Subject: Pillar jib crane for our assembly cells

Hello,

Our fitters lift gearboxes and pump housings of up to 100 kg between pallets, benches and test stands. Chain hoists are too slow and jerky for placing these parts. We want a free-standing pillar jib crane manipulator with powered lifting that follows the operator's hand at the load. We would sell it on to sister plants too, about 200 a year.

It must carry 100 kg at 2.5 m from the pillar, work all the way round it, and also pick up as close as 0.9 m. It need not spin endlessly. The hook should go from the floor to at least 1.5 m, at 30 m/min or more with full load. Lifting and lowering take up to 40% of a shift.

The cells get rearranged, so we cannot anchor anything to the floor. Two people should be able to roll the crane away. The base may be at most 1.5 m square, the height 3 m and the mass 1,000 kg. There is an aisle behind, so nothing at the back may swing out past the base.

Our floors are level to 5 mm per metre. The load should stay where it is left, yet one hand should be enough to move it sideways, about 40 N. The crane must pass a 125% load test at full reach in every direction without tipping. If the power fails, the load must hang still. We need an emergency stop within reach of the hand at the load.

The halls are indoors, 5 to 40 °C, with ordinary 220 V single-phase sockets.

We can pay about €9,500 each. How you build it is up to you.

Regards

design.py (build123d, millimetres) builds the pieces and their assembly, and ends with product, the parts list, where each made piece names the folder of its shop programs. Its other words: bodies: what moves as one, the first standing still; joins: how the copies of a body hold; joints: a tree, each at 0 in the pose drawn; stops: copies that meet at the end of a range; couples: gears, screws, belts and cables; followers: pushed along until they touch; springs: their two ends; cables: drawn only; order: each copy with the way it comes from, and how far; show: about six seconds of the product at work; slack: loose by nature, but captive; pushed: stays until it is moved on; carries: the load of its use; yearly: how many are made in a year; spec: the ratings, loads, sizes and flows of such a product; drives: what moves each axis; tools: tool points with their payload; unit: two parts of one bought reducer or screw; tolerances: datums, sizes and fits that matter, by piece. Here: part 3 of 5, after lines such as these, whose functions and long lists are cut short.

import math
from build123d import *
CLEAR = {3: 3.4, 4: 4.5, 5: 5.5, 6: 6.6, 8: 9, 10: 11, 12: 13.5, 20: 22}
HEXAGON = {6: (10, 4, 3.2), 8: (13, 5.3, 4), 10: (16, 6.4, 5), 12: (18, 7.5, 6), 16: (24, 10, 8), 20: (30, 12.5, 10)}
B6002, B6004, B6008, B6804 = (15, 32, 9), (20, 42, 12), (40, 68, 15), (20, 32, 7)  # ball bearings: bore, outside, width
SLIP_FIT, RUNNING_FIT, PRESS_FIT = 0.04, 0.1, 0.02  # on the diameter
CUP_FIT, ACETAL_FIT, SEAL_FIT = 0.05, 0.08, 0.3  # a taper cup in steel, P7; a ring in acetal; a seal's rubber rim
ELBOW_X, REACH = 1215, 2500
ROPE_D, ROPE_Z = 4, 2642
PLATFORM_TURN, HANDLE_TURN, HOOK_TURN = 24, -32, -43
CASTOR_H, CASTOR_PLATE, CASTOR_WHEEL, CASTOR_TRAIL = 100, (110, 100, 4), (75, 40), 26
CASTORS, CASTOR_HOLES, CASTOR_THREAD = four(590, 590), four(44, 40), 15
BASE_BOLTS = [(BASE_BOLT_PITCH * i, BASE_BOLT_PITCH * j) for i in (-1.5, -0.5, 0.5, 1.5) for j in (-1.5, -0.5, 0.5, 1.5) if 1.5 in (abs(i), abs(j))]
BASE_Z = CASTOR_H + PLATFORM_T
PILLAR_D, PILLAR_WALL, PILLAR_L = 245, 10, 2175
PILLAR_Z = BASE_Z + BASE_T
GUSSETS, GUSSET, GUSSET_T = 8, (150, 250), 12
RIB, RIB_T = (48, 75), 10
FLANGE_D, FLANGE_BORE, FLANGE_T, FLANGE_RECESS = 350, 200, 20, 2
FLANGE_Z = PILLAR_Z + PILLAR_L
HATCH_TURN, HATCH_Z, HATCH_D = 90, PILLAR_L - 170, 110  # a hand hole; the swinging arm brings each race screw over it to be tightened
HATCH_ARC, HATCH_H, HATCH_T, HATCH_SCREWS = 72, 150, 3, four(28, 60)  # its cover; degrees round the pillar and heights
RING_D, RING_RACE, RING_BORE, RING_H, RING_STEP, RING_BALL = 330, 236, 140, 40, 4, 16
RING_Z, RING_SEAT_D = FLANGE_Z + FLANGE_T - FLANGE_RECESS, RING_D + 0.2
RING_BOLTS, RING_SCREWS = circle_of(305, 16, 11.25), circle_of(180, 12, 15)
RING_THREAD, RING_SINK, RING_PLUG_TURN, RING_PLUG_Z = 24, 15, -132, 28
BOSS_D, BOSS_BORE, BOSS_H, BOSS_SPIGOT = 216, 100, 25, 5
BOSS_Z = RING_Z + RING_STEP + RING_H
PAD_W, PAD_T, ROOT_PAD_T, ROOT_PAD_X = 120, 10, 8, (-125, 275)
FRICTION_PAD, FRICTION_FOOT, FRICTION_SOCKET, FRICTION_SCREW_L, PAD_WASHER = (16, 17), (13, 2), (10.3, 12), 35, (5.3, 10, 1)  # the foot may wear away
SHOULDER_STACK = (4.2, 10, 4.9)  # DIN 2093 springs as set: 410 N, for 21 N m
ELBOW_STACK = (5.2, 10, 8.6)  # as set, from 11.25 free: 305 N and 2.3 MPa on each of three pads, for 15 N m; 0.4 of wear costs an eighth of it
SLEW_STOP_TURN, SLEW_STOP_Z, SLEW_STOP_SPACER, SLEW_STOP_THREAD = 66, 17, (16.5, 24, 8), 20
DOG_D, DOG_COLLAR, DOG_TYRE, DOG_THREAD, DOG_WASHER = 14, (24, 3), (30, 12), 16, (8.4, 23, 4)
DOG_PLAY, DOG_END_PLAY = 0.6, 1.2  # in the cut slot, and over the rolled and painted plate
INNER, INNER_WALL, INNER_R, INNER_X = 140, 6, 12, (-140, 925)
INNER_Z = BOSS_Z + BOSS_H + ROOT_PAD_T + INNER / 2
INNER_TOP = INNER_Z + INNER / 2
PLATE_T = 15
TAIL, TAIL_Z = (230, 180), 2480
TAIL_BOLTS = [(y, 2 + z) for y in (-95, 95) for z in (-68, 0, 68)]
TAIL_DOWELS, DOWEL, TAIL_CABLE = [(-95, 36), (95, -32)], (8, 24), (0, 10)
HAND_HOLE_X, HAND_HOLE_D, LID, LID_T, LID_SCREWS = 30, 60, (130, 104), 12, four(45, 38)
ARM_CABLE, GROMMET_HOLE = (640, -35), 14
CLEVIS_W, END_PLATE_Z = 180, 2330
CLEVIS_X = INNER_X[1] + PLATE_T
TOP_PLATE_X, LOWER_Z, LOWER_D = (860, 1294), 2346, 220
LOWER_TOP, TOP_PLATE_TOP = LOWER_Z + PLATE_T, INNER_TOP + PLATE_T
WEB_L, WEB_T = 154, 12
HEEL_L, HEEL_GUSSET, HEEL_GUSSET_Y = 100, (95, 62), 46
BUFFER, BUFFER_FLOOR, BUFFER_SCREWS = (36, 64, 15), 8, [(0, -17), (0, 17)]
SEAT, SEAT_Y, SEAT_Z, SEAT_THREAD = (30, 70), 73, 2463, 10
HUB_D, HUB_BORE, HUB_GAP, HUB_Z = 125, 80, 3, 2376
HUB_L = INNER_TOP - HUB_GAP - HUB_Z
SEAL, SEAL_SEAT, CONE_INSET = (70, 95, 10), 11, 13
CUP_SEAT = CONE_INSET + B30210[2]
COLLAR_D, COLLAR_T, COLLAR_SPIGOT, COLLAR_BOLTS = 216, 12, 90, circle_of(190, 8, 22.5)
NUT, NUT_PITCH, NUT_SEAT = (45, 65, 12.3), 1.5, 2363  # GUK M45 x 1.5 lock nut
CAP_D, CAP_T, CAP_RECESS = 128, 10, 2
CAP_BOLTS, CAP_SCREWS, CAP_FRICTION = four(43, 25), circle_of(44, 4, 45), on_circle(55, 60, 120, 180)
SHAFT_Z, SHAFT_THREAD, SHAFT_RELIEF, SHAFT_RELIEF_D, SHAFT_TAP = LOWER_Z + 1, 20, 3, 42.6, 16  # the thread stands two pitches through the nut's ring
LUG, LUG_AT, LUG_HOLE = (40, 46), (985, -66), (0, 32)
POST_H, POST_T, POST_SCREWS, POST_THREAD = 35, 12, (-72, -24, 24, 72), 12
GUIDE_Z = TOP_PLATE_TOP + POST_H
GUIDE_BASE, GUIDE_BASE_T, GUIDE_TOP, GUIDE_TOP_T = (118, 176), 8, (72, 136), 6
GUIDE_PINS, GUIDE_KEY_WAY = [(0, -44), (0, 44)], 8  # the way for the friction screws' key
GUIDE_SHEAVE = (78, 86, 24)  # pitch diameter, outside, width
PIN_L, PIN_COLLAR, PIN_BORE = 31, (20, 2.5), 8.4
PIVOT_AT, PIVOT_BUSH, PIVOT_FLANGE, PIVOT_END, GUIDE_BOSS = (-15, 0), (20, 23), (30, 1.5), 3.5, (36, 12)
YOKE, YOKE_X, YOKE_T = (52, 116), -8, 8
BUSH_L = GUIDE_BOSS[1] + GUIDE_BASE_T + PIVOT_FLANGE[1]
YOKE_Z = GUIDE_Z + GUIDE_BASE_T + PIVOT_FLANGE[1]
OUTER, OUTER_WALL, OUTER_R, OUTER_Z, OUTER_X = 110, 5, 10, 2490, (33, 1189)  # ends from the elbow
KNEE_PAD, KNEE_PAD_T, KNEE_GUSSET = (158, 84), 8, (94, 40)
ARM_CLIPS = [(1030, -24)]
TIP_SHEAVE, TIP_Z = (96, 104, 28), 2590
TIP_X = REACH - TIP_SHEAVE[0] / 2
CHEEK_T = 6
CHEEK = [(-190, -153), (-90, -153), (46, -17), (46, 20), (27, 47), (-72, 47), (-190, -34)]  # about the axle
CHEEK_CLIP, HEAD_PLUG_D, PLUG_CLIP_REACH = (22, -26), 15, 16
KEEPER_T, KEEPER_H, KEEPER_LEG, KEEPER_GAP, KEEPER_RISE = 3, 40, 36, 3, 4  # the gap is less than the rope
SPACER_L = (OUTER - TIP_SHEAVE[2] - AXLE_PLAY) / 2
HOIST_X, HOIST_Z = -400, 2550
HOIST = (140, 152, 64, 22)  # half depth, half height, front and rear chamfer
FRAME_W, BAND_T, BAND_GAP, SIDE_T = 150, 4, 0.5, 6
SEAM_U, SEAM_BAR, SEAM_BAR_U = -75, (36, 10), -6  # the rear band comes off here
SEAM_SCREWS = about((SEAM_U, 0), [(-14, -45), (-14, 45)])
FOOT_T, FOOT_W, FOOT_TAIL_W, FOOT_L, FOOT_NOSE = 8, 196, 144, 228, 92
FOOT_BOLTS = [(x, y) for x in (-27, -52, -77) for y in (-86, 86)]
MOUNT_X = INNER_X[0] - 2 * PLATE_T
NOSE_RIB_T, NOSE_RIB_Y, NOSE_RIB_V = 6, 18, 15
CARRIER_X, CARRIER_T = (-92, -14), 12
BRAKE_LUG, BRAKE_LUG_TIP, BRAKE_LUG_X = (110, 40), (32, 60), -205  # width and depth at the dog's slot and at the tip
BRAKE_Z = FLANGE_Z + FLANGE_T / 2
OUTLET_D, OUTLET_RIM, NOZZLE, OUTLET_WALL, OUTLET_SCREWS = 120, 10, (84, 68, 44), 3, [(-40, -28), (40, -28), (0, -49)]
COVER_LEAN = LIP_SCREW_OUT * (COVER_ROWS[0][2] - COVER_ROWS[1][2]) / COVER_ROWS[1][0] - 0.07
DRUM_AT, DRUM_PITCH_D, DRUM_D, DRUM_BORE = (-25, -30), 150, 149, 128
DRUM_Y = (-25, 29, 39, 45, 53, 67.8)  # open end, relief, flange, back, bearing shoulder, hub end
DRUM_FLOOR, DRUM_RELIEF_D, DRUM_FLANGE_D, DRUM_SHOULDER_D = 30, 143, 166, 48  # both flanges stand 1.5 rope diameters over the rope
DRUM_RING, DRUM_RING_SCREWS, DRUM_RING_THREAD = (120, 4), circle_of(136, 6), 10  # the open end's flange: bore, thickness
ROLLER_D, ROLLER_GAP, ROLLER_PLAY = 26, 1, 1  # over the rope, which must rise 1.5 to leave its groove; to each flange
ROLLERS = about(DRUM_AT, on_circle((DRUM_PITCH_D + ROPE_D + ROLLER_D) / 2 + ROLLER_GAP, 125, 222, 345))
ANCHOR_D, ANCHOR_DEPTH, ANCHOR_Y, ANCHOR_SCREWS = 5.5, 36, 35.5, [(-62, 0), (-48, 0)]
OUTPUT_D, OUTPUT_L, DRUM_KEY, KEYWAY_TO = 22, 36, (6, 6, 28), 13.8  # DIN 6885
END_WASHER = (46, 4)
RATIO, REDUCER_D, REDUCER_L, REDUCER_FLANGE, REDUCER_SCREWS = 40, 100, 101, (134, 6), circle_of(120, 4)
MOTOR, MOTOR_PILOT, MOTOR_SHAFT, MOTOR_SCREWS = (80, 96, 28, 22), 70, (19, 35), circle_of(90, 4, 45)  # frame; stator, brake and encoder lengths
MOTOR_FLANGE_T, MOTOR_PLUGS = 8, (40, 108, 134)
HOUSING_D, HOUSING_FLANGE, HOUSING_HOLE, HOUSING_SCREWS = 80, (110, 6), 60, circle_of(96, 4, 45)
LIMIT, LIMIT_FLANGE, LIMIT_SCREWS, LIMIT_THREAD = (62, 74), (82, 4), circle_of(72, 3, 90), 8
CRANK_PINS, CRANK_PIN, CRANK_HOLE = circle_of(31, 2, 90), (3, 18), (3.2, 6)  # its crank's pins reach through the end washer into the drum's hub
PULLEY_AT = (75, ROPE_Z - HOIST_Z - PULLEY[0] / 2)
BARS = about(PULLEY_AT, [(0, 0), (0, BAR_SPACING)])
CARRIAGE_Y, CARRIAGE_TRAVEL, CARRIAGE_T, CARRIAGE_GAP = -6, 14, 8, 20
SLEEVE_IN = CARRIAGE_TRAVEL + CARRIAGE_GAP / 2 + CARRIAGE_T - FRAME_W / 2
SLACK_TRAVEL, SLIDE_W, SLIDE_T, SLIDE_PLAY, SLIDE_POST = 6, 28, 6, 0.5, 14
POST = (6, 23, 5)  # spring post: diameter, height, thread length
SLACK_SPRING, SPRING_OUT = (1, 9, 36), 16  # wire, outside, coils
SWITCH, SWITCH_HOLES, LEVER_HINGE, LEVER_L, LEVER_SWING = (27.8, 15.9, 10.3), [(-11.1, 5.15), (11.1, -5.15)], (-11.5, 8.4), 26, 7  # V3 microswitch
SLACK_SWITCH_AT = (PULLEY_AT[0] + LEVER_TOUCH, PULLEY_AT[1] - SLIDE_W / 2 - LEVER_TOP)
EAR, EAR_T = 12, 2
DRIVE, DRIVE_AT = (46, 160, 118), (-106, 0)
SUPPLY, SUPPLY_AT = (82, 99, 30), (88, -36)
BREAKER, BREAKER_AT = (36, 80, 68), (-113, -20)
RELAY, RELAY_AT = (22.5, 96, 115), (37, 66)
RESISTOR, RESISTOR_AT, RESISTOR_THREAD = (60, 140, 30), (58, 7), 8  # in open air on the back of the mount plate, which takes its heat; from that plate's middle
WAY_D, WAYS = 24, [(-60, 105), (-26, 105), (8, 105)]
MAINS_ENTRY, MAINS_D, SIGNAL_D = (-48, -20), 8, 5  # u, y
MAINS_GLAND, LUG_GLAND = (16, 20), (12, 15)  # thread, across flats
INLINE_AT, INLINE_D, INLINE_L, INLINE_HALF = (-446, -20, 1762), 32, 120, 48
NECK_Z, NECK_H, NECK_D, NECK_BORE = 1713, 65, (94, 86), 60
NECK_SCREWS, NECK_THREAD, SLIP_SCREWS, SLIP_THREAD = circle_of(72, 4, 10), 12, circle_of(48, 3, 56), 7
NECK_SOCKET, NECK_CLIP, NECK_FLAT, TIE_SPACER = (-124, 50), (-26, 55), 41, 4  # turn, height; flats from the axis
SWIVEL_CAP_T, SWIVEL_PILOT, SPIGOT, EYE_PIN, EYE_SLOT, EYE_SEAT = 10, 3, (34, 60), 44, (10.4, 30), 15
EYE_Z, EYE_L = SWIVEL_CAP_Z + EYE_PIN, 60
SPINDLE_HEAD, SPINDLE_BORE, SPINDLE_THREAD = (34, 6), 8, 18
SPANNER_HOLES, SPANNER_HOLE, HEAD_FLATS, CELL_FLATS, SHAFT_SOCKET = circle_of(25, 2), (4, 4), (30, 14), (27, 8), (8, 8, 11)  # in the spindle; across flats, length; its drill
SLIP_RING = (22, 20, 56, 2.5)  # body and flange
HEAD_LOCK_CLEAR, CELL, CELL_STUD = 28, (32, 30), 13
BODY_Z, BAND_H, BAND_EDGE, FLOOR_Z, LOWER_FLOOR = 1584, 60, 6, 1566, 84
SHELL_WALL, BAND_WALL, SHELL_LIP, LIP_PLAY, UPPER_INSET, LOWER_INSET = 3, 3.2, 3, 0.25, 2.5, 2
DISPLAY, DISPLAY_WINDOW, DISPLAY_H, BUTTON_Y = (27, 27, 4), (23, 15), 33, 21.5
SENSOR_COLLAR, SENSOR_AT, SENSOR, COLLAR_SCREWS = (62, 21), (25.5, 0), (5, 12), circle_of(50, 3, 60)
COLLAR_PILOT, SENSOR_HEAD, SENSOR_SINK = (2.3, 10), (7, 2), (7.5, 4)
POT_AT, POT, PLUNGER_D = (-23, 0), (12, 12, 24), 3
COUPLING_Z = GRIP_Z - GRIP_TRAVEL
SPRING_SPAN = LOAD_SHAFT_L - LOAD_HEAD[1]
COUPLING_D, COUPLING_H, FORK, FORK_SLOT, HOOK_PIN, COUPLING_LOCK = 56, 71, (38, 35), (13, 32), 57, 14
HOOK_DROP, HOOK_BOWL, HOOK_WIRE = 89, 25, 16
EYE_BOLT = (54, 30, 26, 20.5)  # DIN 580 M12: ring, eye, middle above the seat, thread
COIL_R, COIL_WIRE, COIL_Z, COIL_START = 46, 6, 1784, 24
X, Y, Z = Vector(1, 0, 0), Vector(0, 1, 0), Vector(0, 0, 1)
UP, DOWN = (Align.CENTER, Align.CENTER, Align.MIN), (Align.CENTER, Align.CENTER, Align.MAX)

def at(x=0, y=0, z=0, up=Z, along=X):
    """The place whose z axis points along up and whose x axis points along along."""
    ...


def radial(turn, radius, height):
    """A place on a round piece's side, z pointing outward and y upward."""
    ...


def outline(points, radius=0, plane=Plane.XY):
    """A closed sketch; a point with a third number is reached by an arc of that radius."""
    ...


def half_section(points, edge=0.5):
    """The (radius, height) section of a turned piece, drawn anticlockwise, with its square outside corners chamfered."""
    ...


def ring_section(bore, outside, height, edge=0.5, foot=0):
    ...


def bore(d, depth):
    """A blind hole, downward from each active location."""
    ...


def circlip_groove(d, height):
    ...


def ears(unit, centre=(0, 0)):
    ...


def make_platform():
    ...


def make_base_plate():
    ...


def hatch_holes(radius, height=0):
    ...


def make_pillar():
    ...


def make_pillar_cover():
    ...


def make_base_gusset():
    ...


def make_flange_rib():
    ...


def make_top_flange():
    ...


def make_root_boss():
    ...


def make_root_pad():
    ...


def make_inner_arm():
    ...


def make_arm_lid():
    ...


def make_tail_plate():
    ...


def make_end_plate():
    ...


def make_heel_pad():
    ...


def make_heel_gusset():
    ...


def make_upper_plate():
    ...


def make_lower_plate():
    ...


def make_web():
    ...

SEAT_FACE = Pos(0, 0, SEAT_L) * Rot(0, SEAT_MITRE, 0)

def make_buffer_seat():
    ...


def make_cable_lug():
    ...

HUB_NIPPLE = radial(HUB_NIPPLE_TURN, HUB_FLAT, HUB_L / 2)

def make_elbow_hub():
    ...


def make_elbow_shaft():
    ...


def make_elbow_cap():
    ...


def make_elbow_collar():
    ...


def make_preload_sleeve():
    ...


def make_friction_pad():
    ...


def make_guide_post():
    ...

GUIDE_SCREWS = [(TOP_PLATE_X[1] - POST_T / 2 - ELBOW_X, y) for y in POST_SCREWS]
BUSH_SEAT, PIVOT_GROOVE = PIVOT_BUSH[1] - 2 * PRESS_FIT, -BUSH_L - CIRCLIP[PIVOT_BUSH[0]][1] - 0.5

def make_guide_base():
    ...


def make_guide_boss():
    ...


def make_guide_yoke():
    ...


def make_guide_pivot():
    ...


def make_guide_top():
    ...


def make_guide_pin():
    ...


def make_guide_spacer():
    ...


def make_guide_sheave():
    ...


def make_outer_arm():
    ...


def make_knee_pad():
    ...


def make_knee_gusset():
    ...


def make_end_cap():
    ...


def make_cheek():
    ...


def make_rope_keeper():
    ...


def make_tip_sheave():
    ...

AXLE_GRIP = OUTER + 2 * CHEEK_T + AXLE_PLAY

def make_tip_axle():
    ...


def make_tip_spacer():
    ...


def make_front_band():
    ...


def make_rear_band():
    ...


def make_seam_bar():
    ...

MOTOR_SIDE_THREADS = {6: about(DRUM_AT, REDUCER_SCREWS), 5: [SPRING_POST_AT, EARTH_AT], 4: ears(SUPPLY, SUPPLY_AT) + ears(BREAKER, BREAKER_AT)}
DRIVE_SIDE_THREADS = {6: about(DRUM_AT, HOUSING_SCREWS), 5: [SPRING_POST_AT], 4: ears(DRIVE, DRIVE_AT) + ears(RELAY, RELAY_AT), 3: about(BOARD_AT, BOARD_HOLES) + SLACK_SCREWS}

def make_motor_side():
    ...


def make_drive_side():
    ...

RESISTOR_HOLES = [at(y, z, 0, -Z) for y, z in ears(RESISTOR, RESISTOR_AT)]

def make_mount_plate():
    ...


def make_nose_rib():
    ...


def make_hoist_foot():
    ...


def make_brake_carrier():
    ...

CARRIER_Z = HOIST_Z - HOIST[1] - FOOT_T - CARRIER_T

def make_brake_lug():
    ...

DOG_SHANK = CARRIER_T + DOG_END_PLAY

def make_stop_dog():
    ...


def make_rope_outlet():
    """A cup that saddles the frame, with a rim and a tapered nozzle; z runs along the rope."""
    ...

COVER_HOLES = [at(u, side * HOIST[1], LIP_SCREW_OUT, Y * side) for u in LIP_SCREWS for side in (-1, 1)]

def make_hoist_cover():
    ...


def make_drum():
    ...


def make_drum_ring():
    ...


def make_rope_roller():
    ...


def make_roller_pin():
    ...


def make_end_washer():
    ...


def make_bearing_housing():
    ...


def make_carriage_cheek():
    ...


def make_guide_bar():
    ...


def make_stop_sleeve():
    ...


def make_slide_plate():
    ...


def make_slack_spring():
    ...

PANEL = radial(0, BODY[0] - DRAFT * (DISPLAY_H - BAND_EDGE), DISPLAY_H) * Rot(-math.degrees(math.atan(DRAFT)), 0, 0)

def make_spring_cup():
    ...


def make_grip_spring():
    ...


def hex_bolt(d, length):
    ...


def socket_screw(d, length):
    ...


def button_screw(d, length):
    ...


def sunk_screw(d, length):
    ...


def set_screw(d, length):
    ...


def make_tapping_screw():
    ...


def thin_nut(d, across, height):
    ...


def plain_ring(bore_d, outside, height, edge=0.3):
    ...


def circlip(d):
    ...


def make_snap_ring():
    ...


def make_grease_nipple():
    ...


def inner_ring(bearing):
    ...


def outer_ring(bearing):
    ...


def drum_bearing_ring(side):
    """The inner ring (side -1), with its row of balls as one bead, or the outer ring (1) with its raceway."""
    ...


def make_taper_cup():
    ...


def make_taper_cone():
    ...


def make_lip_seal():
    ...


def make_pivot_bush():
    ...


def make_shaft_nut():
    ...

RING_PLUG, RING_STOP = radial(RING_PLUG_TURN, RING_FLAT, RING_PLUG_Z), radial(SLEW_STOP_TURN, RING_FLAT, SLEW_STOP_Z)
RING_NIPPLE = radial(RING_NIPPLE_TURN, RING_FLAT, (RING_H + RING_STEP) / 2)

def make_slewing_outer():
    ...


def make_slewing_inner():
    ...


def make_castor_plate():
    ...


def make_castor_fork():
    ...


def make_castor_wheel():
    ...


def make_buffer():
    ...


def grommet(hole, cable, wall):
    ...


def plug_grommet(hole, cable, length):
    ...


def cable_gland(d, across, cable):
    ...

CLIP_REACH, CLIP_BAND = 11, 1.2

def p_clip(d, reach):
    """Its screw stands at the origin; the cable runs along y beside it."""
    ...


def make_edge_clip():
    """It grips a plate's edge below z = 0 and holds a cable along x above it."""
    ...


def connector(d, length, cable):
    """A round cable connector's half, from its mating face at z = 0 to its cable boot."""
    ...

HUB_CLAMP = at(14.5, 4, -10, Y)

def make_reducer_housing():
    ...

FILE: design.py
def make_reducer_input():
    with BuildPart() as hub:  # clamp hub and sun shaft
        revolve(half_section([(0, -56), (8, -56), (8, -38), (20, -38), (20, 0), (MOTOR_SHAFT[0] / 2, 0), (MOTOR_SHAFT[0] / 2, -32), (0, -32)]), Axis.Z)
        Box(20, 1.5, 28, align=(Align.MIN, Align.CENTER, Align.MAX), mode=Mode.SUBTRACT)
        with Locations(HUB_CLAMP):
            Cylinder(4.5, 16, align=UP, mode=Mode.SUBTRACT)
            bore(CLEAR[5], 4)
            bore(5, 20)
    return hub.part


def make_reducer_output():
    shoulder = -FRAME_W / 2 - DRUM_FLOOR
    with BuildPart() as shaft:  # planet carrier and keyed shaft
        revolve(half_section([(0, shoulder - OUTPUT_L), (OUTPUT_D / 2 - 0.01, shoulder - OUTPUT_L), (OUTPUT_D / 2 - 0.01, shoulder), (17.5, shoulder), (17.5, -79.9), (35.9, -79.9), (35.9, -40),
                              (8.1, -40), (8.1, -56.2), (0, -56.2)]), Axis.Z)
        with Locations(at(0, 0, shoulder - OUTPUT_L, -Z)):
            bore(8, 19)
        with BuildSketch(Plane.YZ.offset(OUTPUT_D / 2 - 3.5)):
            with Locations((0, shoulder - OUTPUT_L / 2)):
                SlotOverall(DRUM_KEY[2], DRUM_KEY[0], rotation=90)
        extrude(amount=DRUM_KEY[1], mode=Mode.SUBTRACT)
    return shaft.part


def make_drum_key():
    with BuildPart() as key:
        with BuildSketch():
            SlotOverall(DRUM_KEY[2], DRUM_KEY[0])
        extrude(amount=DRUM_KEY[1])
    return key.part


def motor_section(foot, length, plug):
    """A length of the motor's square case with its corners cut back for the screws, and its socket on top."""
    frame = MOTOR[0]
    with BuildPart() as case:
        with BuildSketch(Plane.XY.offset(foot)):
            Rectangle(frame, frame)
            Rectangle(frame - 3, frame - 3, rotation=45, mode=Mode.INTERSECT)
        extrude(amount=length)
        with Locations((0, frame / 2, plug)):
            Box(22, 12, 16, align=(Align.CENTER, Align.MIN, Align.CENTER))
    return case.part


def make_motor_stator():
    with BuildPart() as stator:
        add(motor_section(0, MOTOR[1], MOTOR_PLUGS[0]))
        with BuildSketch():
            RectangleRounded(MOTOR[0], MOTOR[0], 5)
        extrude(amount=MOTOR_FLANGE_T)
        Cylinder(MOTOR_PILOT / 2 - 0.02, 3, align=DOWN)
        with Locations(*MOTOR_SCREWS):
            Hole(CLEAR[6] / 2)
        Hole(10.05)
        with Locations((0, 0, MOTOR[1] - 10)):
            bore(45, MOTOR[1] - 24)
    return stator.part


def make_motor_brake():
    with BuildPart() as brake:
        add(motor_section(MOTOR[1], MOTOR[2], MOTOR_PLUGS[1]))
        Hole(10.05)
        with Locations((0, 0, MOTOR[1] + 9)):
            bore(60.6, 4.4)
    return brake.part


def make_motor_encoder():
    with BuildPart() as encoder:
        add(motor_section(MOTOR[1] + MOTOR[2], MOTOR[3], MOTOR_PLUGS[2]))
        with Locations((0, 0, sum(MOTOR[1:]) - 8)):
            bore(36, MOTOR[3] - 8)
    return encoder.part


def make_motor_rotor():
    (d, length), end = MOTOR_SHAFT, MOTOR[1] + MOTOR[2]
    with BuildPart() as rotor:  # shaft, magnets, brake disc and code disc
        revolve(half_section([(0, -length), (d / 2, -length), (d / 2, 0), (10, 0), (10, 16), (22, 16), (22, MOTOR[1] - 12), (10, MOTOR[1] - 12), (10, MOTOR[1] + 4.8), (30, MOTOR[1] + 4.8), (30, MOTOR[1] + 8.8),
                              (10, MOTOR[1] + 8.8), (10, end + 8), (17, end + 8), (17, end + 10), (0, end + 10)]), Axis.Z)
    return rotor.part


def make_switch_body():
    length, height, thick = SWITCH
    with BuildPart() as body:
        Box(length, height, thick, align=UP)
        fillet(body.edges().filter_by(Axis.Z), 1)
        with Locations(*[(*LEVER_HINGE, z) for z in (1.2, thick - 1.2)]):
            Box(3, 2, 2.4)
        with Locations((*LEVER_HINGE, thick / 2)):
            Cylinder(0.8, thick - 2, mode=Mode.SUBTRACT)
        with Locations(*SWITCH_HOLES):
            Hole(3.1 / 2)
        with Locations((-9, -height / 2 - 3.5, thick / 2)):
            Box(0.5, 9, 4.8)
        with Locations(*[(length / 2 + 3.5, y, thick / 2) for y in (4.5, -1.5)]):
            Box(9, 0.5, 4.8)
    return body.part


def make_switch_lever():
    with BuildPart() as lever:  # about its own pin
        Cylinder(0.7, SWITCH[2] - 2.2)
        with Locations((LEVER_L / 2, 0.65)):
            Box(LEVER_L, 0.5, 4.4)
    return lever.part


def make_limit_switch():
    (d, length), (flange, thick), pilot = LIMIT, LIMIT_FLANGE, (HOUSING_HOLE - RUNNING_FIT) / 2
    with BuildPart() as case:
        revolve(half_section([(25, -3), (pilot, -3), (pilot, 0), (flange / 2, 0), (flange / 2, thick), (d / 2, thick), (d / 2, length), (0, length), (0, 34), (9, 34), (9, 24), (4.05, 24), (4.05, 4.2), (25, 4.2)]), Axis.Z)
        with Locations(*LIMIT_SCREWS):
            Hole(CLEAR[4] / 2)
    return case.part


def make_limit_crank():
    with BuildPart() as crank:  # with its shaft and worm
        revolve(half_section([(0, 1), (20, 1), (20, 4), (4, 4), (4, 24.2), (8, 24.2), (8, 33), (0, 33)]), Axis.Z)
        with Locations(*[(*spot, 1) for spot in CRANK_PINS]):
            Cylinder(CRANK_PIN[0] / 2, CRANK_PIN[1] + 1, align=DOWN)
    return crank.part


def make_spring_post():
    d, height, thread = POST
    with BuildPart() as post:
        revolve(half_section([(0, -thread), (5 / 2, -thread), (5 / 2, 0), (d / 2 + 1.5, 0), (d / 2 + 1.5, 2), (d / 2, 2),
                              (d / 2, height - 2), (d / 2 + 1.5, height - 2), (d / 2 + 1.5, height), (0, height)]), Axis.Z)
    return post.part


def eared_unit(unit, ear_w):
    with BuildPart() as case:
        Box(*unit, align=UP)
        fillet(case.edges().filter_by(Axis.Z), 2)
        Box(ear_w, unit[1] + 2 * EAR, EAR_T, align=UP)
        with Locations(*ears(unit)):
            Hole(CLEAR[4] / 2)
    return case.part


def make_servo_drive():
    width, height, depth = DRIVE
    with BuildPart() as drive:
        add(eared_unit(DRIVE, 24))
        with Locations((width / 2, 0, 0.45 * depth)):  # heat sink
            with GridLocations(1, 12, 1, 11):
                Box(16, 7, 0.7 * depth, mode=Mode.SUBTRACT)
        with Locations(*[(10, y, depth) for y in (-60, -30, 0, 30, 60)]):  # plugs
            Box(14, 24, 8, align=UP)
    return drive.part


def make_power_supply():
    with BuildPart() as supply:
        add(eared_unit(SUPPLY, 20))
        with Locations((0, SUPPLY[1] / 2, SUPPLY[2])):  # terminal step
            Box(60, 34, 12, align=DOWN, mode=Mode.SUBTRACT)
        with Locations((0, -10, SUPPLY[2])):
            with GridLocations(12, 12, 6, 6):
                Box(6, 6, 1, align=DOWN, mode=Mode.SUBTRACT)
    return supply.part


def make_breaker():
    width, height, depth = BREAKER
    with BuildPart() as breaker:
        add(eared_unit(BREAKER, 20))
        with Locations((0, -height / 2, depth), (0, height / 2, depth)):
            Box(width, 35, 18, align=DOWN, mode=Mode.SUBTRACT)
        with Locations((0, 6, depth)):
            Box(width - 6, 6, 9, align=UP)
    return breaker.part


def make_safety_relay():
    width, height, depth = RELAY
    with BuildPart() as relay:
        add(eared_unit(RELAY, 12))
        with Locations((0, -height / 2, depth), (0, height / 2, depth)):  # terminal steps
            Box(width, 36, 24, align=DOWN, mode=Mode.SUBTRACT)
    return relay.part


def make_resistor():
    with BuildPart() as resistor:
        add(eared_unit(RESISTOR, RESISTOR[0] - 6))
        with Locations((0, 0, RESISTOR[2])):
            with GridLocations(6, 1, 9, 1):
                Box(3, RESISTOR[1], 3, align=DOWN, mode=Mode.SUBTRACT)
    return resistor.part


def make_ring_terminal():
    with BuildPart() as terminal:
        Cylinder(5, 0.8, align=UP)
        Box(4, 12, 0.8, align=(Align.CENTER, Align.MIN, Align.MIN))
        with Locations(at(0, 14, 2.4, Y)):
            Cylinder(2.4, 8)
        Hole(5.3 / 2)
    return terminal.part


# ================================================================ Bought: the handle's fittings and the hook
def make_rope_eye():
    with BuildPart() as eye:  # swaged on the rope; the eye lies across y
        with Locations(at(up=Y)):
            Cylinder(10, EYE_SLOT[0] - 0.6)
        Cylinder(3.75, EYE_L, align=UP)
        with Locations(at(up=Y)):
            Hole(8.2 / 2)
    return eye.part


def make_slip_ring_stator():
    d, height, flange, thick = SLIP_RING
    with BuildPart() as stator:
        revolve(half_section([(4.1, 0), (flange / 2, 0), (flange / 2, thick), (d / 2, thick), (d / 2, height), (0, height), (0, height - 3), (4.1, height - 3)]), Axis.Z)
        with Locations(*SLIP_SCREWS):
            Hole(CLEAR[3] / 2)
    return stator.part


def make_slip_ring_rotor():
    with BuildPart() as rotor:
        revolve(ring_section(0, SPINDLE_BORE - RUNNING_FIT, SLIP_RING[1] + 6, foot=-9.2), Axis.Z)
    return rotor.part


def make_load_cell():
    d, height = CELL
    with BuildPart() as cell:
        revolve(half_section([(0, -CELL_STUD), (6, -CELL_STUD), (6, 0), (d / 2, 0), (d / 2, height), (6, height), (6, height + CELL_STUD), (0, height + CELL_STUD)], 1), Axis.Z)
        with Locations(*[(side * CELL_FLATS[0], 0, z) for side in (-1, 1) for z in (0, height - CELL_FLATS[1])]):
            Box(CELL_FLATS[0], d, CELL_FLATS[1], align=UP, mode=Mode.SUBTRACT)
    return cell.part


def make_pot_body():
    with BuildPart() as body:
        Box(*POT, align=UP)
        Cylinder(PLUNGER_D / 2 + 0.05, 16, align=UP, mode=Mode.SUBTRACT)
    return body.part


def make_pot_plunger():
    with BuildPart() as plunger:
        revolve(ring_section(0, PLUNGER_D, 24), Axis.Z)
    return plunger.part


def make_hand_sensor():
    with BuildPart() as sensor:
        revolve(ring_section(0, *SENSOR, 0), Axis.Z)
        revolve(ring_section(0, *SENSOR_HEAD, 0, SENSOR[1]), Axis.Z)
    return sensor.part


def make_display():
    with BuildPart() as display:
        Box(*DISPLAY, align=DOWN)
        with BuildSketch():
            RectangleRounded(DISPLAY_WINDOW[0] - 0.6, DISPLAY_WINDOW[1] - 0.6, 2.4)
        extrude(amount=BAND_WALL - 0.5)  # its lens
    return display.part


def panel_body(thread, collar, rise, depth, mouth=(0, 0)):
    """A round panel fitting: collar above z = 0, threaded barrel below, and a socket in its face."""
    with BuildPart() as body:
        revolve(half_section([(0, -depth), (thread / 2, -depth), (thread / 2, 0), (collar / 2, 0), (collar / 2, rise), (0, rise)]), Axis.Z)
        if mouth[0]:
            with Locations((0, 0, rise)):
                bore(*mouth)
    return body.part


def make_stop_head():
    with BuildPart() as head:
        revolve(half_section([(0, -4), (5.9, -4), (5.9, 8), (14, 8), (14, 14), (10, 17, -5), (0, 17)], 0), Axis.Z)
    return head.part


def make_angled_plug():
    with BuildPart() as plug:
        Cylinder(6, 12, align=UP)
        Cylinder(4, 6, align=DOWN)
        with Locations(at(0, 0, 7, -Y)):
            Cylinder(4.5, 16, align=UP)
    return plug.part


def make_hook_pin():
    with BuildPart() as pin:
        revolve(half_section([(0, -4), (8, -4), (8, 0), (4.98, 0), (4.98, FORK[0] + 5), (0, FORK[0] + 5)], 0.8), Axis.Z)
        circlip_groove(10, FORK[0] + 0.2)
    return pin.part


def make_hook():
    wire, shank = HOOK_WIRE / 2, -27
    with BuildPart() as hook:  # hangs from its eye at the origin, in the xz plane
        with BuildLine(Plane.XZ) as path:
            Spline((0, shank), (-HOOK_BOWL, -HOOK_DROP), tangents=[(0, -1), (0, -1)])
            ThreePointArc((-HOOK_BOWL, -HOOK_DROP), (0, -HOOK_DROP - HOOK_BOWL), (HOOK_BOWL, -HOOK_DROP))
        with BuildSketch(Plane.XY.offset(shank)):
            Circle(wire)
        sweep(path=path.line)
        with Locations((0, 0, shank)):
            Cone(wire, 5, 16, align=UP)
        with Locations((HOOK_BOWL, 0, -HOOK_DROP)):
            Cone(wire, 4, 22, align=UP)
        with Locations(at(up=Y)):
            Cylinder(14, FORK_SLOT[0] - 1)
            Hole(5.2)
        with Locations((9, 0, shank - 4)):
            Box(12, 8, 10)  # the latch's lug
    return hook.part


def make_hook_latch():
    with BuildPart() as latch:
        extrude(outline([(11, -36), (15, -36), (20.6, -67), (20, -73), (17.5, -70)], plane=Plane.XZ), 5, both=True)
    return latch.part


def make_eye_bolt():
    ring, eye, middle, thread = EYE_BOLT
    with BuildPart() as bolt:
        revolve(half_section([(0, -thread), (6, -thread), (6, 0), (eye / 2, 0), (eye / 2, 4.5), (3.4, 10), (0, 10)], 1), Axis.Z)
        with Locations(at(0, 0, middle, Y)):
            Torus((ring + eye) / 4, (ring - eye) / 4)
    return bolt.part


# ================================================================ Places
GROUND = Rot(0, 0, PLATFORM_TURN)
SPOKES = [GROUND * Rot(0, 0, 360 * k / GUSSETS) for k in range(GUSSETS)]
CASTOR_PLACES = [GROUND * Pos(x, y, CASTOR_H) * Rot(0, 0, 180) for x, y in CASTORS]
PILLAR = GROUND * Rot(0, 0, HATCH_TURN) * Pos(0, 0, PILLAR_Z)
HATCH_SEATS = [PILLAR * hole for hole in hatch_holes(PILLAR_D / 2 + HATCH_T, HATCH_Z)]
RING = GROUND * Pos(0, 0, RING_Z)
ELBOW = Pos(ELBOW_X, 0, 0)
SEATS = [at(CLEVIS_X, side * SEAT_Y, SEAT_Z, X, Y * side) for side in (-1, 1)]
HUB_ENDS = [ELBOW * at(z=HUB_Z), ELBOW * at(z=HUB_Z + HUB_L, up=-Z)]  # z points into the hub
SEAL_PLACES = [HUB_ENDS[0] * at(z=SEAL_SEAT, up=-Z), HUB_ENDS[1] * Pos(0, 0, SEAL_SEAT - SEAL[2])]  # both lips point down: spare grease leaves below, away from the friction pads
PIVOT = ELBOW * Pos(*PIVOT_AT, YOKE_Z)
PIN_PLACES = [ELBOW * Pos(x, y, YOKE_Z + YOKE_T) for x, y in GUIDE_PINS]
LUG_WAY = at(LUG_AT[0], LUG_AT[1] + LUG_HOLE[0], TOP_PLATE_TOP + LUG_HOLE[1], -X, Y)
GUIDE_RINGS = [pin * Pos(0, 0, PIN_COLLAR[1] + z) for pin in PIN_PLACES for z in (0, GUIDE_SHEAVE[2] - B6002[2])]
TIP = at(TIP_X, 0, TIP_Z, -Y)
TIP_RINGS = [TIP * Pos(0, 0, z) for z in (-TIP_SHEAVE[2] / 2, TIP_SHEAVE[2] / 2 - B6004[2])]
AXLE = at(TIP_X, -OUTER / 2 - CHEEK_T, TIP_Z, Y)
ARM_CLIP = ELBOW * Pos(*ARM_CLIPS[0], OUTER_Z + OUTER / 2) * Rot(0, 0, 90)
HEAD_CLIP = at(TIP_X + CHEEK_CLIP[0], OUTER / 2 + CHEEK_T, TIP_Z + CHEEK_CLIP[1], Y, -X)
EDGE_CLIP = Pos(TIP_X - 48, -(OUTER + CHEEK_T) / 2, TIP_Z + CHEEK[4][1])
PLUG_CLIP = TIP * Pos(*CHEEK_CLIP, OUTER / 2 + CHEEK_T) * Rot(0, 0, 135)
HEAD_PLUG = PLUG_CLIP * at(-PLUG_CLIP_REACH, 12, HEAD_PLUG_D / 2 + CLIP_BAND, -Y)
HOIST_FRAME = at(HOIST_X, 0, HOIST_Z, -Y)
HOIST_FLOOR = HOIST_Z - HOIST[1]
MOUNT = at(MOUNT_X, 0, TAIL_Z, X, Y)
GLAND = at(HOIST_X + MAINS_ENTRY[0], MAINS_ENTRY[1], HOIST_FLOOR, -Z)


def near(u=0, v=0, out=0):
    """A place on the motor side of the hoist, z pointing outward."""
    return at(HOIST_X + u, -FRAME_W / 2 - out, HOIST_Z + v, -Y)


def far(u=0, v=0, out=0):
    """A place on the drive side of the hoist, z pointing outward."""
    return at(HOIST_X + u, FRAME_W / 2 + out, HOIST_Z + v, Y)


def across(u, v, y):
    """A place inside the hoist, z pointing along the crane's y."""
    return at(HOIST_X + u, y, HOIST_Z + v, Y)


DRUM = across(*DRUM_AT, 0)
REDUCER = near(*DRUM_AT)
MOTOR_FACE = near(*DRUM_AT, REDUCER_FLANGE[1])
OUTLET = at(HOIST_X + HOIST[0], 0, ROPE_Z, X, Y)
LIMIT_FACE = far(*DRUM_AT, HOUSING_FLANGE[1])
ROLLER_PLACES = [across(*spot, DRUM_Y[0] + ROLLER_PLAY) for spot in ROLLERS]
SLACK_SWITCH = far(*SLACK_SWITCH_AT) * Rot(0, 0, 180)
SLACK_LEVER = SLACK_SWITCH * Pos(*LEVER_HINGE, SWITCH[2] / 2)
SLIDE_OUT = SLIDE_PLAY + SLIDE_T
SPRING_FEET = [Pos(HOIST_X + PULLEY_AT[0], side * (FRAME_W / 2 + SPRING_OUT), HOIST_Z + PULLEY_AT[1] + SLIDE_POST + POST[0] / 2) for side in (-1, 1)]
CHEEK_YS = [CARRIAGE_Y - CARRIAGE_GAP / 2, CARRIAGE_Y + CARRIAGE_GAP / 2 + CARRIAGE_T]

UNIT_EARS = [near(*spot, EAR_T) for spot in MOTOR_SIDE_THREADS[4]] + [MOUNT * hole * Pos(0, 0, EAR_T) for hole in RESISTOR_HOLES] + [far(*spot, EAR_T) for spot in DRIVE_SIDE_THREADS[4]]
BRAKE = at(-FLANGE_D / 2, 0, BRAKE_Z, -X, Y)
ELBOW_BRAKES = [ELBOW * Pos(*spot, HUB_Z + HUB_L) for spot in CAP_FRICTION]
BRAKES = [(BRAKE, SHOULDER_STACK, -BRAKE_LUG_X - FLANGE_D / 2), *[(place, ELBOW_STACK, HUB_GAP + PLATE_T + CAP_T) for place in ELBOW_BRAKES]]  # place, springs, the jam nuts' seat
PAD_FLOOR = FRICTION_PAD[1] - FRICTION_SOCKET[1]
STACK_SEAT = PAD_FLOOR + PAD_WASHER[2]
DOG = at(BRAKE_LUG_X + CARRIER_T + DOG_END_PLAY / 2, 0, RING_Z + SLEW_STOP_Z, X, Y)
INLINE = Pos(*INLINE_AT)
PLUG = at(-400, 330, BASE_Z + 18, -X, Z)
HANDLE = Pos(REACH, 0, 0) * Rot(0, 0, HANDLE_TURN)
NECK = HANDLE * Pos(0, 0, NECK_Z)
NECK_PLUG, NECK_TIE = (NECK * radial(turn, NECK_FLAT, height) for turn, height in (NECK_SOCKET, NECK_CLIP))
UPPER = HANDLE * Pos(0, 0, BODY_Z + BAND_H)
BELT = HANDLE * Pos(0, 0, BODY_Z)
BUTTONS = [BELT * PANEL * Pos(x, 0) for x in (-BUTTON_Y, BUTTON_Y)]
GRIP_ENDS = [HANDLE * at(z=COUPLING_Z), HANDLE * at(z=COUPLING_Z + SPRING_SPAN, up=-Z)]  # z points into the grip
COUPLING = HANDLE * Rot(0, 0, HOOK_TURN) * Pos(0, 0, COUPLING_Z)
HOOK = COUPLING * Pos(0, 0, -HOOK_PIN)
HOOK_AXLE = HOOK * at(0, -FORK[0] / 2, 0, Y)


if __name__ == "__main__":
    # Pieces with more than one copy
    castor_plate, castor_fork, castor_wheel = make_castor_plate(), make_castor_fork(), make_castor_wheel()
    base_gusset, flange_rib, heel_gusset, buffer_seat, buffer = make_base_gusset(), make_flange_rib(), make_heel_gusset(), make_buffer_seat(), make_buffer()
    cup, cone, lip_seal, friction_pad = make_taper_cup(), make_taper_cone(), make_lip_seal(), make_friction_pad()
    guide_pin, guide_sheave, cheek, tip_spacer = make_guide_pin(), make_guide_sheave(), make_cheek(), make_tip_spacer()
    seam_bar, nose_rib, hoist_cover = make_seam_bar(), make_nose_rib(), make_hoist_cover()
    carriage_cheek, guide_bar, stop_sleeve, slide_plate = make_carriage_cheek(), make_guide_bar(), make_stop_sleeve(), make_slide_plate()
    slack_spring, spring_post, rope_roller, roller_pin = make_slack_spring(), make_spring_post(), make_rope_roller(), make_roller_pin()
    spring_cup, snap_ring, grease_nipple = make_spring_cup(), make_snap_ring(), make_grease_nipple()
    grip_spring, guide_spacer, tapping_screw = make_grip_spring(), make_guide_spacer(), make_tapping_screw()

    def each(piece, places):
        return [place * piece for place in places]

    assembly = Compound(children=[
        GROUND * Pos(0, 0, CASTOR_H) * make_platform(),  # Platform-1
        *each(castor_plate, CASTOR_PLACES),  # Castor plate
        *each(castor_fork, CASTOR_PLACES),  # Castor fork
        *each(castor_wheel, CASTOR_PLACES),  # Castor wheel
        *each(hex_bolt(8, 16), [castor * at(x, y, -CASTOR_PLATE[2], -Z) for castor in CASTOR_PLACES for x, y in CASTOR_HOLES]),  # Castor bolt
        GROUND * Pos(0, 0, BASE_Z) * make_base_plate(),  # Base plate-1
        *each(hex_bolt(20, 45), [GROUND * Pos(x, y, PILLAR_Z) for x, y in BASE_BOLTS]),  # Base bolt
        PILLAR * make_pillar(),  # Pillar-1
        PILLAR * Pos(0, 0, HATCH_Z) * make_pillar_cover(),  # Pillar cover-1
        *each(button_screw(5, 12), HATCH_SEATS),  # Hatch screw
        *each(base_gusset, [spoke * at(PILLAR_D / 2, GUSSET_T / 2, PILLAR_Z, -Y) for spoke in SPOKES]),  # Base gusset
        *each(flange_rib, [spoke * at(PILLAR_D / 2, -RIB_T / 2, FLANGE_Z, Y) for spoke in SPOKES]),  # Flange rib
        GROUND * Pos(0, 0, FLANGE_Z) * make_top_flange(),  # Top flange-1
        RING * make_slewing_outer(),  # Slewing outer race-1
        RING * RING_PLUG * hex_bolt(16, 16),  # Filling plug-1
        RING * RING_STOP * plain_ring(*SLEW_STOP_SPACER),  # Stop spacer-1
        RING * RING_STOP * Pos(0, 0, SLEW_STOP_SPACER[2]) * socket_screw(16, 25),  # Stop post-1
        *each(grease_nipple, [RING * RING_NIPPLE, HUB_ENDS[0] * HUB_NIPPLE]),  # Grease nipple
        *each(hex_bolt(12, 35), [GROUND * at(x, y, FLANGE_Z, -Z) for x, y in RING_BOLTS]),  # Flange bolt

        Pos(0, 0, RING_Z + RING_STEP) * make_slewing_inner(),  # Slewing inner race-1
        *each(socket_screw(12, 40), [at(x, y, RING_Z + RING_STEP + RING_SINK, -Z) for x, y in RING_SCREWS]),  # Race screw
        Pos(0, 0, BOSS_Z) * make_root_boss(),  # Root boss-1
        Pos(0, 0, BOSS_Z + BOSS_H) * make_root_pad(),  # Root pad-1
        Pos(0, 0, INNER_Z) * make_inner_arm(),  # Inner arm-1
        Pos(HAND_HOLE_X, 0, INNER_TOP) * make_arm_lid(),  # Arm lid-1
        *each(hex_bolt(6, 20), [Pos(HAND_HOLE_X + x, y, INNER_TOP + LID_T) for x, y in LID_SCREWS]),  # Lid bolt
        Pos(*ARM_CABLE, INNER_TOP) * grommet(GROMMET_HOLE, SIGNAL_D + 1, INNER_WALL),  # Arm grommet-1
        at(MOUNT_X, TAIL_CABLE[0], TAIL_Z + TAIL_CABLE[1], -X, Y) * plug_grommet(WAY_D, SIGNAL_D + 1, 2 * PLATE_T),  # Cable bush-1
        at(INNER_X[0] - PLATE_T, 0, TAIL_Z, X, Y) * make_tail_plate(),  # Tail plate-1
        at(INNER_X[1], 0, END_PLATE_Z, X, Y) * make_end_plate(),  # End plate-1
        Pos(INNER_X[1], 0, INNER_Z - INNER / 2 - PAD_T) * make_heel_pad(),  # Heel pad-1
        *each(heel_gusset, [at(INNER_X[1], y + RIB_T / 2, INNER_Z - INNER / 2 - PAD_T, -Y, -X) for y in (-HEEL_GUSSET_Y, HEEL_GUSSET_Y)]),  # Heel gusset
        ELBOW * Pos(0, 0, LOWER_Z) * make_lower_plate(),  # Lower plate-1
        ELBOW * Pos(0, 0, INNER_TOP) * make_upper_plate(),  # Upper plate-1
        at(CLEVIS_X, WEB_T / 2, LOWER_TOP, -Y) * make_web(),  # Web-1
        *each(buffer_seat, SEATS),  # Buffer seat
        *each(buffer, [seat * SEAT_FACE for seat in SEATS]),  # Buffer
        *each(button_screw(6, 16), [seat * SEAT_FACE * Pos(*spot, BUFFER_FLOOR) for seat in SEATS for spot in BUFFER_SCREWS]),  # Buffer screw
        at(*LUG_AT, TOP_PLATE_TOP, X, Y) * make_cable_lug(),  # Cable lug-1
        LUG_WAY * cable_gland(*LUG_GLAND, SIGNAL_D),  # Lug gland-1

        ELBOW * Pos(0, 0, LOWER_TOP) * make_elbow_collar(),  # Elbow collar-1
        *each(hex_bolt(10, 25), [ELBOW * Pos(x, y, LOWER_TOP + COLLAR_T) for x, y in COLLAR_BOLTS]),  # Collar bolt
        ELBOW * Pos(0, 0, SHAFT_Z) * make_elbow_shaft(),  # Elbow shaft-1
        ELBOW * Pos(0, 0, TOP_PLATE_TOP) * make_elbow_cap(),  # Elbow cap-1
        *each(socket_screw(8, 20), [ELBOW * Pos(x, y, TOP_PLATE_TOP + CAP_T) for x, y in CAP_SCREWS]),  # Shaft screw
        *each(hex_bolt(10, 25), [ELBOW * Pos(x, y, TOP_PLATE_TOP + CAP_T) for x, y in CAP_BOLTS]),  # Cap bolt
        ELBOW * Pos(0, 0, NUT_SEAT) * make_preload_sleeve(),  # Preload sleeve-1
        ELBOW * Pos(0, 0, NUT_SEAT - NUT[2]) * make_shaft_nut(),  # Shaft nut-1
        *each(cup, [end * at(z=CUP_SEAT, up=-Z) for end in HUB_ENDS]),  # Taper cup
        *each(cone, [end * at(z=CUP_SEAT, up=-Z) for end in HUB_ENDS]),  # Taper cone
        *each(lip_seal, SEAL_PLACES),  # Lip seal
        *each(friction_pad, [BRAKE, *ELBOW_BRAKES]),  # Friction pad
        *each(plain_ring(*PAD_WASHER, 0), [brake * Pos(0, 0, PAD_FLOOR) for brake in (BRAKE, *ELBOW_BRAKES)]),  # Pad washer
        BRAKE * Pos(0, 0, STACK_SEAT) * plain_ring(*SHOULDER_STACK),  # Shoulder spring stack-1
        *each(plain_ring(*ELBOW_STACK), [brake * Pos(0, 0, STACK_SEAT) for brake in ELBOW_BRAKES]),  # Elbow spring stack
        *each(set_screw(10, FRICTION_SCREW_L), [brake * Pos(0, 0, STACK_SEAT + stack[2] + FRICTION_SCREW_L) for brake, stack, _ in BRAKES]),  # Friction screw
        *each(thin_nut(10, HEXAGON[10][0], HEXAGON[10][2]), [brake * Pos(0, 0, seat + k * HEXAGON[10][2]) for brake, _, seat in BRAKES for k in (0, 1)]),  # Jam nut

        at(TOP_PLATE_X[1] - POST_T, 0, TOP_PLATE_TOP, X, Y) * make_guide_post(),  # Guide post-1
        ELBOW * Pos(0, 0, GUIDE_Z) * make_guide_base(),  # Guide base-1
        *each(socket_screw(6, 16), [ELBOW * Pos(x, y, GUIDE_Z + GUIDE_BASE_T) for x, y in GUIDE_SCREWS]),  # Guide screw
        PIVOT * Pos(0, 0, -BUSH_L) * make_guide_boss(),  # Guide boss-1
        PIVOT * make_pivot_bush(),  # Pivot bush-1
        PIVOT * make_guide_pivot(),  # Guide pivot-1
        PIVOT * Pos(0, 0, PIVOT_GROOVE + 0.05) * circlip(PIVOT_BUSH[0]),  # Pivot circlip-1
        ELBOW * Pos(0, 0, YOKE_Z) * make_guide_yoke(),  # Guide yoke-1
        *each(guide_pin, PIN_PLACES),  # Guide pin
        *each(guide_sheave, [pin * Pos(0, 0, PIN_COLLAR[1] + GUIDE_SHEAVE[2] / 2) for pin in PIN_PLACES]),  # Guide sheave
        *each(inner_ring(B6002), GUIDE_RINGS),  # Guide inner ring
        *each(outer_ring(B6002), GUIDE_RINGS),  # Guide outer ring
        *each(guide_spacer, [pin * Pos(0, 0, PIN_COLLAR[1] + B6002[2]) for pin in PIN_PLACES]),  # Guide spacer
        *each(circlip(B6002[0]), [pin * Pos(0, 0, PIN_COLLAR[1] + GUIDE_SHEAVE[2] + 0.05) for pin in PIN_PLACES]),  # Pin circlip
        ELBOW * Pos(0, 0, YOKE_Z + YOKE_T + PIN_L) * make_guide_top(),  # Guide top-1
        *each(socket_screw(8, 45), [pin * Pos(0, 0, PIN_L + GUIDE_TOP_T) for pin in PIN_PLACES]),  # Pin screw

        HUB_ENDS[0] * make_elbow_hub(),  # Elbow hub-1
        ELBOW * Pos(0, 0, OUTER_Z) * make_outer_arm(),  # Outer arm-1
        ELBOW * Pos(0, 0, OUTER_Z - OUTER / 2 - KNEE_PAD_T) * make_knee_pad(),  # Knee pad-1
        ELBOW * at(HUB_D / 2, -WEB_T / 2, OUTER_Z - OUTER / 2 - KNEE_PAD_T, Y) * make_knee_gusset(),  # Knee gusset-1
        ELBOW * at(OUTER_X[1], 0, OUTER_Z, X, Y) * make_end_cap(),  # End cap-1
        *each(cheek, [TIP * Pos(0, 0, z) for z in (OUTER / 2, -OUTER / 2 - CHEEK_T)]),  # Cheek
        Pos(TIP_X + TIP_SHEAVE[1] / 2 + KEEPER_GAP + KEEPER_T - KEEPER_LEG, 0, TIP_Z - KEEPER_H / 2 + KEEPER_RISE) * Rot(0, 0, -90) * make_rope_keeper(),  # Rope keeper-1
        TIP * make_tip_sheave(),  # Tip sheave-1
        *each(inner_ring(B6004), TIP_RINGS),  # Tip inner ring
        *each(outer_ring(B6004), TIP_RINGS),  # Tip outer ring
        *each(tip_spacer, [TIP * Pos(0, 0, z) for z in (TIP_SHEAVE[2] / 2, -TIP_SHEAVE[2] / 2 - SPACER_L)]),  # Tip spacer
        AXLE * make_tip_axle(),  # Tip axle-1
        AXLE * Pos(0, 0, AXLE_GRIP + 0.05) * circlip(B6004[0]),  # Axle circlip-1
        ARM_CLIP * p_clip(SIGNAL_D, CLIP_REACH),  # Arm clip-1
        *each(p_clip(COIL_WIRE, CLIP_REACH), [HEAD_CLIP, NECK_TIE * Rot(0, 0, -90) * Pos(0, 0, TIE_SPACER)]),  # Cable clip
        *each(socket_screw(4, 8), [clip * Pos(0, 0, 2 * CLIP_BAND) for clip in (ARM_CLIP, HEAD_CLIP, PLUG_CLIP)]),  # Clip screw
        PLUG_CLIP * p_clip(HEAD_PLUG_D, PLUG_CLIP_REACH),  # Connector clip-1
        EDGE_CLIP * make_edge_clip(),  # Edge clip-1
        HEAD_PLUG * at(up=-Z) * connector(HEAD_PLUG_D, 34, SIGNAL_D),  # Head socket-1
        HEAD_PLUG * connector(HEAD_PLUG_D, 30, COIL_WIRE),  # Head plug-1

        MOUNT * make_mount_plate(),  # Mount plate-1
        *each(plain_ring(0, *DOWEL), [at(MOUNT_X + 3, y, TAIL_Z + z, X, Y) for y, z in TAIL_DOWELS]),  # Dowel
        *each(hex_bolt(12, 30), [at(INNER_X[0], y, TAIL_Z + z, X, Y) for y, z in TAIL_BOLTS]),  # Mount bolt
        Pos(MOUNT_X, 0, HOIST_FLOOR - FOOT_T) * make_hoist_foot(),  # Hoist foot-1
        *each(nose_rib, [HOIST_FRAME * Pos(0, 0, z - NOSE_RIB_T / 2) for z in (-NOSE_RIB_Y, NOSE_RIB_Y)]),  # Nose rib
        HOIST_FRAME * make_front_band(),  # Front band-1
        HOIST_FRAME * make_rear_band(),  # Rear band-1
        *each(seam_bar, [Pos(HOIST_X, 0, HOIST_Z + v) for v in (BAND_T - HOIST[1], HOIST[1] - BAND_T - SEAM_BAR[1])]),  # Seam bar
        *each(button_screw(5, 12), [at(HOIST_X + u, y, HOIST_Z + side * HOIST[1], Z * side) for side in (-1, 1) for u, y in SEAM_SCREWS]),  # Band screw
        near(out=-SIDE_T) * make_motor_side(),  # Motor side-1
        far(out=-SIDE_T) * make_drive_side(),  # Drive side-1
        Pos(MOUNT_X, 0, CARRIER_Z) * make_brake_carrier(),  # Brake carrier-1
        at(BRAKE_LUG_X, 0, BRAKE_Z, X, Y) * make_brake_lug(),  # Brake lug-1
        DOG * make_stop_dog(),  # Stop dog-1
        DOG * Pos(0, 0, DOG_COLLAR[1]) * plain_ring(DOG_D - SEAL_FIT, *DOG_TYRE, 0.5),  # Dog tyre-1
        DOG * at(z=-DOG_SHANK, up=-Z) * plain_ring(*DOG_WASHER, 0),  # Dog washer-1
        DOG * at(z=-DOG_SHANK - DOG_WASHER[2], up=-Z) * hex_bolt(8, 16),  # Dog screw-1
        *each(hex_bolt(10, 20), [Pos(MOUNT_X + x, y, HOIST_FLOOR) for x, y in FOOT_BOLTS]),  # Foot bolt
        OUTLET * make_rope_outlet(),  # Rope outlet-1
        *each(button_screw(4, 14), [OUTLET * Pos(*spot, OUTLET_RIM) for spot in OUTLET_SCREWS]),  # Outlet screw
        *each(hoist_cover, [near(), far()]),  # Hoist cover
        *each(button_screw(4, 10), [side * hole * Pos(0, 0, -COVER_LEAN) for side in (near(), far()) for hole in COVER_HOLES]),  # Cover screw

        DRUM * make_drum(),  # Drum-1
        DRUM * Pos(0, 0, DRUM_Y[0] - DRUM_RING[1]) * make_drum_ring(),  # Drum ring-1
        *each(button_screw(4, 12), [DRUM * at(x, y, DRUM_Y[0] - DRUM_RING[1], -Z) for x, y in DRUM_RING_SCREWS]),  # Ring screw
        *each(rope_roller, ROLLER_PLACES),  # Rope roller
        *each(roller_pin, [across(*spot, SIDE_T - FRAME_W / 2) for spot in ROLLERS]),  # Roller pin
        *each(sunk_screw(5, 16), [near(*spot) for spot in ROLLERS]),  # Roller screw
        *each(set_screw(5, 6), [DRUM * Pos(*spot, ANCHOR_Y + ROPE_D / 2 + 6) for spot in ANCHOR_SCREWS]),  # Rope screw
        DRUM * at(OUTPUT_D / 2 - 3.5, 0, DRUM_FLOOR + OUTPUT_L / 2, X, Z) * make_drum_key(),  # Drum key-1
        DRUM * Pos(0, 0, DRUM_Y[4] + B6008[2]) * make_end_washer(),  # End washer-1
        DRUM * Pos(0, 0, DRUM_Y[4] + B6008[2] + END_WASHER[1]) * socket_screw(8, 20),  # Drum screw-1
        DRUM * Pos(0, 0, DRUM_Y[4]) * drum_bearing_ring(-1),  # Drum inner ring-1
        DRUM * Pos(0, 0, DRUM_Y[4]) * drum_bearing_ring(1),  # Drum outer ring-1
        far(*DRUM_AT) * make_bearing_housing(),  # Bearing housing-1
        *each(socket_screw(6, 12), [far(*DRUM_AT) * Pos(*spot, HOUSING_FLANGE[1]) for spot in HOUSING_SCREWS]),  # Housing screw
        LIMIT_FACE * make_limit_switch(),  # Limit switch-1
        LIMIT_FACE * make_limit_crank(),  # Limit crank-1
        *each(socket_screw(4, 10), [LIMIT_FACE * Pos(*spot, LIMIT_FLANGE[1]) for spot in LIMIT_SCREWS]),  # Limit screw
        REDUCER * make_reducer_housing(),  # Reducer housing-1
        REDUCER * make_reducer_input(),  # Reducer input-1
        REDUCER * HUB_CLAMP * socket_screw(5, 16),  # Hub clamp screw-1
        REDUCER * make_reducer_output(),  # Reducer output-1
        *each(socket_screw(6, 12), [MOTOR_FACE * Pos(*spot) for spot in REDUCER_SCREWS]),  # Reducer screw
        MOTOR_FACE * make_motor_stator(),  # Motor stator-1
        MOTOR_FACE * make_motor_brake(),  # Motor brake-1
        MOTOR_FACE * make_motor_encoder(),  # Motor encoder-1
        MOTOR_FACE * make_motor_rotor(),  # Motor rotor-1
        *each(socket_screw(6, 20), [MOTOR_FACE * Pos(*spot, MOTOR_FLANGE_T) for spot in MOTOR_SCREWS]),  # Motor screw

        *each(guide_bar, [across(*spot, 0) for spot in BARS]),  # Guide bar
        *each(slide_plate, [near(*PULLEY_AT, SLIDE_PLAY), near(*PULLEY_AT, -FRAME_W - SLIDE_OUT)]),  # Slide plate
        *each(button_screw(6, 16), [side(*spot, SLIDE_OUT) for side in (near, far) for spot in BARS]),  # Bar screw
        *each(stop_sleeve, [side(*PULLEY_AT, SLEEVE_IN) for side in (near, far)]),  # Stop sleeve
        *each(carriage_cheek, [near(*PULLEY_AT, -FRAME_W / 2 - y) for y in CHEEK_YS]),  # Carriage cheek
